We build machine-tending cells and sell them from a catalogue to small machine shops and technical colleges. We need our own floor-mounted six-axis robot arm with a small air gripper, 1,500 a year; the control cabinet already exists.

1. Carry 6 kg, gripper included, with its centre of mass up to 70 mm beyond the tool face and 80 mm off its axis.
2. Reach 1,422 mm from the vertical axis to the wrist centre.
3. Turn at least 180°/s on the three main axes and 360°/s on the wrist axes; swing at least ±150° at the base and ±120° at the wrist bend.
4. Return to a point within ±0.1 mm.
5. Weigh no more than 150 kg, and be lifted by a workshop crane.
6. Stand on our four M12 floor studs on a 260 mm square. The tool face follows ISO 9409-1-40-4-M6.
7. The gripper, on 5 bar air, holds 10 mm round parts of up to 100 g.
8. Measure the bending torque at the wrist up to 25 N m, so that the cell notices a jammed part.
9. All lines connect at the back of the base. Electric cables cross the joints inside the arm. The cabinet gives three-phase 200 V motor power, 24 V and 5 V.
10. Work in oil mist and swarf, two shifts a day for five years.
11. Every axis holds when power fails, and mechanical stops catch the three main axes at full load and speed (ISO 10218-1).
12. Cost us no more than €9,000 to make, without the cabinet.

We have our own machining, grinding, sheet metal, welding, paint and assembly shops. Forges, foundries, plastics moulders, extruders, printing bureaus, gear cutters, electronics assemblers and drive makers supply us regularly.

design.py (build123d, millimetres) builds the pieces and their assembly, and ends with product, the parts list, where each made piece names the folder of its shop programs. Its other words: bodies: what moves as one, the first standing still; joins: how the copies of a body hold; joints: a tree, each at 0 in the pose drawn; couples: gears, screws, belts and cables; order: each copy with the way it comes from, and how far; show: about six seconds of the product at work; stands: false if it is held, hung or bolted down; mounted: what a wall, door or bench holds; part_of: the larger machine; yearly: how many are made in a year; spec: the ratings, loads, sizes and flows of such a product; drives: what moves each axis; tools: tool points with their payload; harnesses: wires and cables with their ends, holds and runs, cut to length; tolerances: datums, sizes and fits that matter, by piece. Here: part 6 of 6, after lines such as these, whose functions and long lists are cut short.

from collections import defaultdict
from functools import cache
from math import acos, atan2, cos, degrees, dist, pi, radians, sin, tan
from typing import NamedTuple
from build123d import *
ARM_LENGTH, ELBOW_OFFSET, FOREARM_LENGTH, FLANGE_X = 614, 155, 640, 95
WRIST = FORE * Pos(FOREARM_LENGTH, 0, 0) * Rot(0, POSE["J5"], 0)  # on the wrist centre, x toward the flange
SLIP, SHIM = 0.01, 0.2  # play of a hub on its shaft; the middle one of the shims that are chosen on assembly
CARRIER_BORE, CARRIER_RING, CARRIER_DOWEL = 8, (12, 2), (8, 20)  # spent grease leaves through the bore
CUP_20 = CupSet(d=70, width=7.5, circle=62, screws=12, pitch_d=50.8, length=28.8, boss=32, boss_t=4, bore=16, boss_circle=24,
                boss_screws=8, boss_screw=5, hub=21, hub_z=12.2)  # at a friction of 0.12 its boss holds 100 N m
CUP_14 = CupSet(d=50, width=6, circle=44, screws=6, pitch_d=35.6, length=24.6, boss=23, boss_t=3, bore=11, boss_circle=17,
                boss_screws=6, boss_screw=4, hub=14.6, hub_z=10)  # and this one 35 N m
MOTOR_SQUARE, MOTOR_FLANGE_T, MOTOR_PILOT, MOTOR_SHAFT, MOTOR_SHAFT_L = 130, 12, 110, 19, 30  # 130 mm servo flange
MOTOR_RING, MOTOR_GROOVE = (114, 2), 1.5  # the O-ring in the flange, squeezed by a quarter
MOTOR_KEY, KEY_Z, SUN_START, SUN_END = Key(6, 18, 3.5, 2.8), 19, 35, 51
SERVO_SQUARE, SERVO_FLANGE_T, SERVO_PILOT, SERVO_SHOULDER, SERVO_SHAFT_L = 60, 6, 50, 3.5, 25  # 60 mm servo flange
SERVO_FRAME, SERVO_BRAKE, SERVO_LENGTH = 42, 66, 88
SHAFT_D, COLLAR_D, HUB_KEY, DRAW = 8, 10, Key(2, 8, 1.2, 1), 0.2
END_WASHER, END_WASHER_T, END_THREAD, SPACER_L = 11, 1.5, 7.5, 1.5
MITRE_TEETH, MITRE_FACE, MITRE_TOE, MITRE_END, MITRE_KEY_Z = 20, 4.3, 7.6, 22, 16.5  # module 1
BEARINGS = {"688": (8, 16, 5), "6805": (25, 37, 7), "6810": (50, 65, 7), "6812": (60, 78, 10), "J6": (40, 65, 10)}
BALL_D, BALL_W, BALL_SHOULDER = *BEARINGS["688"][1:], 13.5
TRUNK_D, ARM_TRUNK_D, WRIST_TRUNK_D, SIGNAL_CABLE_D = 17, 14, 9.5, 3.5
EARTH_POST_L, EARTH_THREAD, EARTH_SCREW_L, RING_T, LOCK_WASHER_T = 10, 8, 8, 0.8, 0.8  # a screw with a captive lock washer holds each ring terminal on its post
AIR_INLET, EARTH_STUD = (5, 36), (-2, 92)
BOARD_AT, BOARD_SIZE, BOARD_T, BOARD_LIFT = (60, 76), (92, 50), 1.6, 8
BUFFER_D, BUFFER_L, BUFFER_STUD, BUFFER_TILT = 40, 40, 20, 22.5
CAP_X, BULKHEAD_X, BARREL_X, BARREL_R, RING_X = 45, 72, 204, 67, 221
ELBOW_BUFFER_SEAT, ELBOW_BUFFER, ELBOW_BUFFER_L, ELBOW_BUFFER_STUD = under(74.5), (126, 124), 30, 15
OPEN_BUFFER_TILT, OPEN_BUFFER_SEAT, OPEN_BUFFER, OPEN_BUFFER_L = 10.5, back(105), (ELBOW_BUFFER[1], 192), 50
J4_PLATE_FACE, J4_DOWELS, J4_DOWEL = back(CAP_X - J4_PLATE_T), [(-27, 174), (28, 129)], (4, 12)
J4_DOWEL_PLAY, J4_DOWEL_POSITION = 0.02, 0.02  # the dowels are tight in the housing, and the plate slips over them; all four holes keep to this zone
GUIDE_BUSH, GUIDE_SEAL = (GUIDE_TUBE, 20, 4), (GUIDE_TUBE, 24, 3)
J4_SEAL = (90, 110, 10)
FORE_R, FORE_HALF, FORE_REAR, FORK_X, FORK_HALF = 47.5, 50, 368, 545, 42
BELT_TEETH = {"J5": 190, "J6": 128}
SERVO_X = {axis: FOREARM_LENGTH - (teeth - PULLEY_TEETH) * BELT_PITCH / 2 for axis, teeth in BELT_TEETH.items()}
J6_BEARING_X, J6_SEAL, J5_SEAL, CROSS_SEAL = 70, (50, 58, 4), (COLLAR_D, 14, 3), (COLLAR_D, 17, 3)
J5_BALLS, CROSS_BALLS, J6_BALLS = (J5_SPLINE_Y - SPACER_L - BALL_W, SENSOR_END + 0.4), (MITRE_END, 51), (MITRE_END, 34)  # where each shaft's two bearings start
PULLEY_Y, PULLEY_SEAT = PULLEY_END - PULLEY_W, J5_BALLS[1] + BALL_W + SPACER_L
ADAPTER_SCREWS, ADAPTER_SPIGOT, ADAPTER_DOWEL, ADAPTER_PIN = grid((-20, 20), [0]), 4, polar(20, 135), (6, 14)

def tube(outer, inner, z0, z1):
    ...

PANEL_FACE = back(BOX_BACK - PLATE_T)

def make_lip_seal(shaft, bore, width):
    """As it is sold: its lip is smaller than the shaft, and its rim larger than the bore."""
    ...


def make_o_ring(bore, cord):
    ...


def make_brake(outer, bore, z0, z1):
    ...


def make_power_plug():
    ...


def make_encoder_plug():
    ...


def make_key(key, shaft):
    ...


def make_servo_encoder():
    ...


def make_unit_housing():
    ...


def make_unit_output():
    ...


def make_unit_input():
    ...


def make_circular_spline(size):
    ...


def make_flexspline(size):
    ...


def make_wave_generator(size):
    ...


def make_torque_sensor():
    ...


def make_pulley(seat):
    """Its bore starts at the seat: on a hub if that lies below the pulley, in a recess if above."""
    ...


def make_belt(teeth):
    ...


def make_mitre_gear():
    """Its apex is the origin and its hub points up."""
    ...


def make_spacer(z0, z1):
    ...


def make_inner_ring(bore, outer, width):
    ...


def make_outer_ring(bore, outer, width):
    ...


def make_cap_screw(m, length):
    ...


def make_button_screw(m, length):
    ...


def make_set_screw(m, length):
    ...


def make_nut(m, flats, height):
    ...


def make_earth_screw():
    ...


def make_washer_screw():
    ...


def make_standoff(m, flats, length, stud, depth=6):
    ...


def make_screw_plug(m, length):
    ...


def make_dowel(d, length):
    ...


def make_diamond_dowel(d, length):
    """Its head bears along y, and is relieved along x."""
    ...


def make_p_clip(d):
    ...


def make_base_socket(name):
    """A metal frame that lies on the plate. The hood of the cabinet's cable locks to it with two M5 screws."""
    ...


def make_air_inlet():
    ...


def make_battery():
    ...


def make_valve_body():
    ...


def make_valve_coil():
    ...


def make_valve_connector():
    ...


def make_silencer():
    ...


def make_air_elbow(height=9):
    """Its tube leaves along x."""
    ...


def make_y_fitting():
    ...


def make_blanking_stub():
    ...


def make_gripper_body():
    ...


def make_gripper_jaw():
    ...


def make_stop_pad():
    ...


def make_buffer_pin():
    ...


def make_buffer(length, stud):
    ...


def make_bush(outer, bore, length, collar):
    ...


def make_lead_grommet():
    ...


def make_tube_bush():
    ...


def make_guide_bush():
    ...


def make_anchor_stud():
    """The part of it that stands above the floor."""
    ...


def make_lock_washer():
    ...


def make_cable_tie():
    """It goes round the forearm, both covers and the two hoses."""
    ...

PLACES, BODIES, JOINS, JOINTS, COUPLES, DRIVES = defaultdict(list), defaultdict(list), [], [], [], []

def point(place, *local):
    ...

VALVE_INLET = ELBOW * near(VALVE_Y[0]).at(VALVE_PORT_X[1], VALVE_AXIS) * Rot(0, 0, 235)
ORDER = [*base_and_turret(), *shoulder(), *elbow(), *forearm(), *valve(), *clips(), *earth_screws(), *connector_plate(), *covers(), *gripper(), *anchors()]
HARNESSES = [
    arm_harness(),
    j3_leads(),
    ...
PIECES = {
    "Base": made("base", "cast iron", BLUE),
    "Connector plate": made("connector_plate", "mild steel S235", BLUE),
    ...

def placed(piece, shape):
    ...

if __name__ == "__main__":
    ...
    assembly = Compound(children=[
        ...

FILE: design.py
        *placed("Wrist motor brake", make_brake(46, 10.2, 3 - SERVO_BRAKE, -SERVO_FRAME - 2)),  # Wrist motor brake
        *placed("Wrist motor encoder", make_servo_encoder()),  # Wrist motor encoder
        *placed("Power plug", make_power_plug()),  # Power plug
        *placed("Encoder plug", make_encoder_plug()),  # Encoder plug
        *placed("Motor O ring", make_o_ring(*MOTOR_RING)),  # Motor O ring
        *placed("Carrier O ring", make_o_ring(*CARRIER_RING)),  # Carrier O ring
        *placed("Key", make_key(MOTOR_KEY, MOTOR_SHAFT)),  # Key
        *placed("Hub key", make_key(HUB_KEY, SHAFT_D)),  # Hub key
        *placed("End washer", tube(END_WASHER, 3.2, 0, END_WASHER_T)),  # End washer
        *placed("Spacer ring", make_spacer(0, SPACER_L)),  # Spacer ring
        *placed("J6 shaft spacer", make_spacer(MITRE_END + BALL_W, J6_BALLS[1])),  # J6 shaft spacer
        *placed("Cross shaft spacer", make_spacer(MITRE_END + BALL_W, CROSS_BALLS[1])),  # Cross shaft spacer
        *placed("J4 reducer housing", make_unit_housing()),  # J4 reducer housing
        *placed("J4 reducer output", make_unit_output()),  # J4 reducer output
        *placed("J4 reducer input", make_unit_input()),  # J4 reducer input
        *placed("J5 circular spline", make_circular_spline(CUP_20)),  # J5 circular spline
        *placed("J5 flexspline", make_flexspline(CUP_20)),  # J5 flexspline
        *placed("J5 wave generator", make_wave_generator(CUP_20)),  # J5 wave generator
        *placed("J5 belt", make_belt(BELT_TEETH["J5"])),  # J5 belt
        *placed("J6 circular spline", make_circular_spline(CUP_14)),  # J6 circular spline
        *placed("J6 flexspline", make_flexspline(CUP_14)),  # J6 flexspline
        *placed("J6 wave generator", make_wave_generator(CUP_14)),  # J6 wave generator
        *placed("J6 belt", make_belt(BELT_TEETH["J6"])),  # J6 belt
        *placed("Torque sensor", make_torque_sensor()),  # Torque sensor
        *placed("Pulley", make_pulley(PULLEY_SEAT - PULLEY_Y)),  # Pulley
        *placed("Motor pulley", make_pulley(FORE_HALF + SERVO_SHOULDER - PULLEY_Y)),  # Motor pulley
        *placed("Mitre gear", make_mitre_gear()),  # Mitre gear
        *placed("Bearing 688 inner ring", make_inner_ring(*BEARINGS["688"])),  # Bearing 688 inner ring
        *placed("Bearing 688 outer ring", make_outer_ring(*BEARINGS["688"])),  # Bearing 688 outer ring
        *placed("Bearing 6805 inner ring", make_inner_ring(*BEARINGS["6805"])),  # Bearing 6805 inner ring
        *placed("Bearing 6805 outer ring", make_outer_ring(*BEARINGS["6805"])),  # Bearing 6805 outer ring
        *placed("Bearing 6810 inner ring", make_inner_ring(*BEARINGS["6810"])),  # Bearing 6810 inner ring
        *placed("Bearing 6810 outer ring", make_outer_ring(*BEARINGS["6810"])),  # Bearing 6810 outer ring
        *placed("Bearing 6812 inner ring", make_inner_ring(*BEARINGS["6812"])),  # Bearing 6812 inner ring
        *placed("Bearing 6812 outer ring", make_outer_ring(*BEARINGS["6812"])),  # Bearing 6812 outer ring
        *placed("Bearing J6 inner ring", make_inner_ring(*BEARINGS["J6"])),  # Bearing J6 inner ring
        *placed("Bearing J6 outer ring", make_outer_ring(*BEARINGS["J6"])),  # Bearing J6 outer ring
        *placed("Outer shim", tube(64.8, 60, 0, SHIM)),  # Outer shim
        *placed("Inner shim", tube(48, 40.1, 0, SHIM)),  # Inner shim
        *placed("J4 seal", make_lip_seal(*J4_SEAL)),  # J4 seal
        *placed("J6 seal", make_lip_seal(*J6_SEAL)),  # J6 seal
        *placed("J5 seal", make_lip_seal(*J5_SEAL)),  # J5 seal
        *placed("Cross shaft seal", make_lip_seal(*CROSS_SEAL)),  # Cross shaft seal
        *placed("Guide seal", make_lip_seal(*GUIDE_SEAL)),  # Guide seal
        *placed("Guide bush", make_guide_bush()),  # Guide bush
        *placed("Grease plug", make_screw_plug(10, 8)),  # Grease plug
        *placed("Outlet plug", make_screw_plug(6, 5.5)),  # Outlet plug
        *placed("Clip 9.5", make_p_clip(WRIST_TRUNK_D)),  # Clip 9.5
        *placed("Cable tie", make_cable_tie()),  # Cable tie
        *placed("Stop pad", make_stop_pad()),  # Stop pad
        *placed("Buffer pin", make_buffer_pin()),  # Buffer pin
        *placed("Buffer washer", tube(20, 8.4, 0, 2)),  # Buffer washer
        *placed("J2 buffer", make_buffer(BUFFER_L, BUFFER_STUD)),  # J2 buffer
        *placed("J3 buffer", make_buffer(ELBOW_BUFFER_L, ELBOW_BUFFER_STUD)),  # J3 buffer
        *placed("J3 open buffer", make_buffer(OPEN_BUFFER_L, ELBOW_BUFFER_STUD)),  # J3 open buffer
        *placed("Bracket washer", tube(20, 10.5, 0, 2)),  # Bracket washer
        *placed("Clip 17", make_p_clip(TRUNK_D)),  # Clip 17
        *placed("Clip 14", make_p_clip(ARM_TRUNK_D)),  # Clip 14
        *placed("Power socket", make_base_socket("power")),  # Power socket
        *placed("Signal socket", make_base_socket("signal")),  # Signal socket
        *placed("Air inlet", make_air_inlet()),  # Air inlet
        *placed("Air inlet nut", make_nut(12, 14, 4)),  # Air inlet nut
        *placed("Earth stud", make_standoff(4, 7, EARTH_POST_L, 6, EARTH_THREAD)),  # Earth stud
        *placed("Short earth stud", make_standoff(4, 7, EARTH_POST_L, 4.5, EARTH_THREAD)),  # Short earth stud
        *placed("Earth screw", make_earth_screw()),  # Earth screw
        *placed("Washer screw M4x16", make_washer_screw()),  # Washer screw M4x16
        *placed("Board standoff", make_standoff(3, 5.5, BOARD_LIFT, 4)),  # Board standoff
        *placed("Battery", make_battery()),  # Battery
        *placed("Grommet", make_bush(9.4, 4.5, 5, 6)),  # Grommet
        *placed("Lead grommet", make_lead_grommet()),  # Lead grommet
        *placed("Tube bush", make_tube_bush()),  # Tube bush
        *placed("Clip 3.5", make_p_clip(SIGNAL_CABLE_D)),  # Clip 3.5
        *placed("Valve body", make_valve_body()),  # Valve body
        *placed("Valve coil", make_valve_coil()),  # Valve coil
        *placed("Valve connector", make_valve_connector()),  # Valve connector
        *placed("Silencer", make_silencer()),  # Silencer
        *placed("Air elbow", make_air_elbow()),  # Air elbow
        *placed("Y fitting", make_y_fitting()),  # Y fitting
        *placed("Blanking stub", make_blanking_stub()),  # Blanking stub
        *placed("Gripper body", make_gripper_body()),  # Gripper body
        *placed("Gripper jaw", make_gripper_jaw()),  # Gripper jaw
        *placed("Anchor stud", make_anchor_stud()),  # Anchor stud
        *placed("Anchor washer", tube(24, 13, 0, 3)),  # Anchor washer
        *placed("Anchor lock washer", make_lock_washer()),  # Anchor lock washer
        *placed("Anchor nut", make_nut(12, 18, 10.8)),  # Anchor nut
        *placed("Screw M3x8", make_cap_screw(3, 8)),  # Screw M3x8
        *placed("Screw M3x10", make_cap_screw(3, 10)),  # Screw M3x10
        *placed("Screw M3x12", make_cap_screw(3, 12)),  # Screw M3x12
        *placed("Screw M3x14", make_cap_screw(3, 14)),  # Screw M3x14
        *placed("Screw M3x16", make_cap_screw(3, 16)),  # Screw M3x16
        *placed("Screw M3x18", make_cap_screw(3, 18)),  # Screw M3x18
        *placed("Screw M3x25", make_cap_screw(3, 25)),  # Screw M3x25
        *placed("Screw M4x8", make_cap_screw(4, 8)),  # Screw M4x8
        *placed("Screw M4x10", make_cap_screw(4, 10)),  # Screw M4x10

        *placed("Screw M4x12", make_cap_screw(4, 12)),  # Screw M4x12
        *placed("Screw M4x16", make_cap_screw(4, 16)),  # Screw M4x16
        *placed("Screw M4x18", make_cap_screw(4, 18)),  # Screw M4x18
        *placed("Screw M4x25", make_cap_screw(4, 25)),  # Screw M4x25
        *placed("Screw M4x45", make_cap_screw(4, 45)),  # Screw M4x45
        *placed("Screw M5x8", make_cap_screw(5, 8)),  # Screw M5x8
        *placed("Screw M5x10", make_cap_screw(5, 10)),  # Screw M5x10
        *placed("Screw M5x12", make_cap_screw(5, 12)),  # Screw M5x12
        *placed("Screw M5x14", make_cap_screw(5, 14)),  # Screw M5x14
        *placed("Screw M5x16", make_cap_screw(5, 16)),  # Screw M5x16
        *placed("Screw M5x30", make_cap_screw(5, 30)),  # Screw M5x30
        *placed("Screw M6x12", make_cap_screw(6, 12)),  # Screw M6x12
        *placed("Screw M6x16", make_cap_screw(6, 16)),  # Screw M6x16
        *placed("Screw M6x35", make_cap_screw(6, 35)),  # Screw M6x35
        *placed("Screw M6x110", make_cap_screw(6, 110)),  # Screw M6x110
        *placed("Screw M8x20", make_cap_screw(8, 20)),  # Screw M8x20
        *placed("Screw M8x25", make_cap_screw(8, 25)),  # Screw M8x25
        *placed("Screw M8x40", make_cap_screw(8, 40)),  # Screw M8x40
        *placed("Screw M10x30", make_cap_screw(10, 30)),  # Screw M10x30
        *placed("Screw M10x35", make_cap_screw(10, 35)),  # Screw M10x35
        *placed("Screw M10x40", make_cap_screw(10, 40)),  # Screw M10x40
        *placed("Button screw M3x5", make_button_screw(3, 5)),  # Button screw M3x5
        *placed("Button screw M3x6", make_button_screw(3, 6)),  # Button screw M3x6
        *placed("Button screw M3x8", make_button_screw(3, 8)),  # Button screw M3x8
        *placed("Button screw M4x8", make_button_screw(4, 8)),  # Button screw M4x8
        *placed("Button screw M4x12", make_button_screw(4, 12)),  # Button screw M4x12
        *placed("Button screw M8x12", make_button_screw(8, 12)),  # Button screw M8x12
        *placed("Set screw M4x6", make_set_screw(4, 6)),  # Set screw M4x6
        *placed("Set screw M8x10", make_set_screw(8, 10)),  # Set screw M8x10
        *placed("Dowel 4x12", make_dowel(*J4_DOWEL)),  # Dowel 4x12
        *placed("Dowel 6x14", make_dowel(*ADAPTER_PIN)),  # Dowel 6x14
        *placed("Dowel 8x20", make_diamond_dowel(*CARRIER_DOWEL)),  # Dowel 8x20
    ])

product = {
    "name": "Six-axis handling arm, 6 kg",
    "yearly": 1500,
    "pieces": PIECES,
    "bodies": dict(BODIES),
    "joins": JOINS,
    "joints": JOINTS,
    "couples": COUPLES,
    "drives": DRIVES,
    "tools": [{"on": "Tool flange-1", "at": point(WRIST, FLANGE_X, 0, 0), "payload_kg": 6}],
    "order": ORDER,
    "harnesses": HARNESSES,
    "tolerances": {piece: {"features": [{"at": [x, *spot], "position": J4_DOWEL_POSITION} for spot in J4_DOWELS]}
                   for piece, x in (("Elbow housing", CAP_X + J4_DOWEL[0]), ("J4 motor plate", CAP_X - J4_DOWEL[0]))},
    "stands": False,
    "part_of": "robot cell",
    "mounted": ["Base-1", *(copy for copy in BODIES["base"] if copy.startswith("Anchor stud"))],
    "spec": {"grams": 130700,
             "mates": [["Base-1", "holes 260"], ["Tool flange-1", "PCD 40"]],
             "flows": [{"of": "air", "bar": 5, "in": point(PANEL_FACE.at(*AIR_INLET)), "out": point(VALVE_INLET), "bore": 2}]},
    "show": [
        {"move": {"J1": -35, "J2": 75, "J3": 35, "J5": -15}, "seconds": 1.4},
        {"move": {"jaw a": 12, "jaw b": 12}, "seconds": 0.3},
        {"move": {"J1": 20, "J2": 40, "J3": 60, "J4": 90, "J5": -95, "J6": 90}, "seconds": 1.4},
        {"move": {"J1": 80, "J2": 70, "J3": 35, "J4": 0, "J5": -10, "J6": 180}, "seconds": 1.4},
        {"move": {"jaw a": 0, "jaw b": 0}, "seconds": 0.3},
        {"move": {"J1": 0, "J2": 0, "J3": 0, "J5": 0, "J6": 0}, "seconds": 1.4},
    ],
}
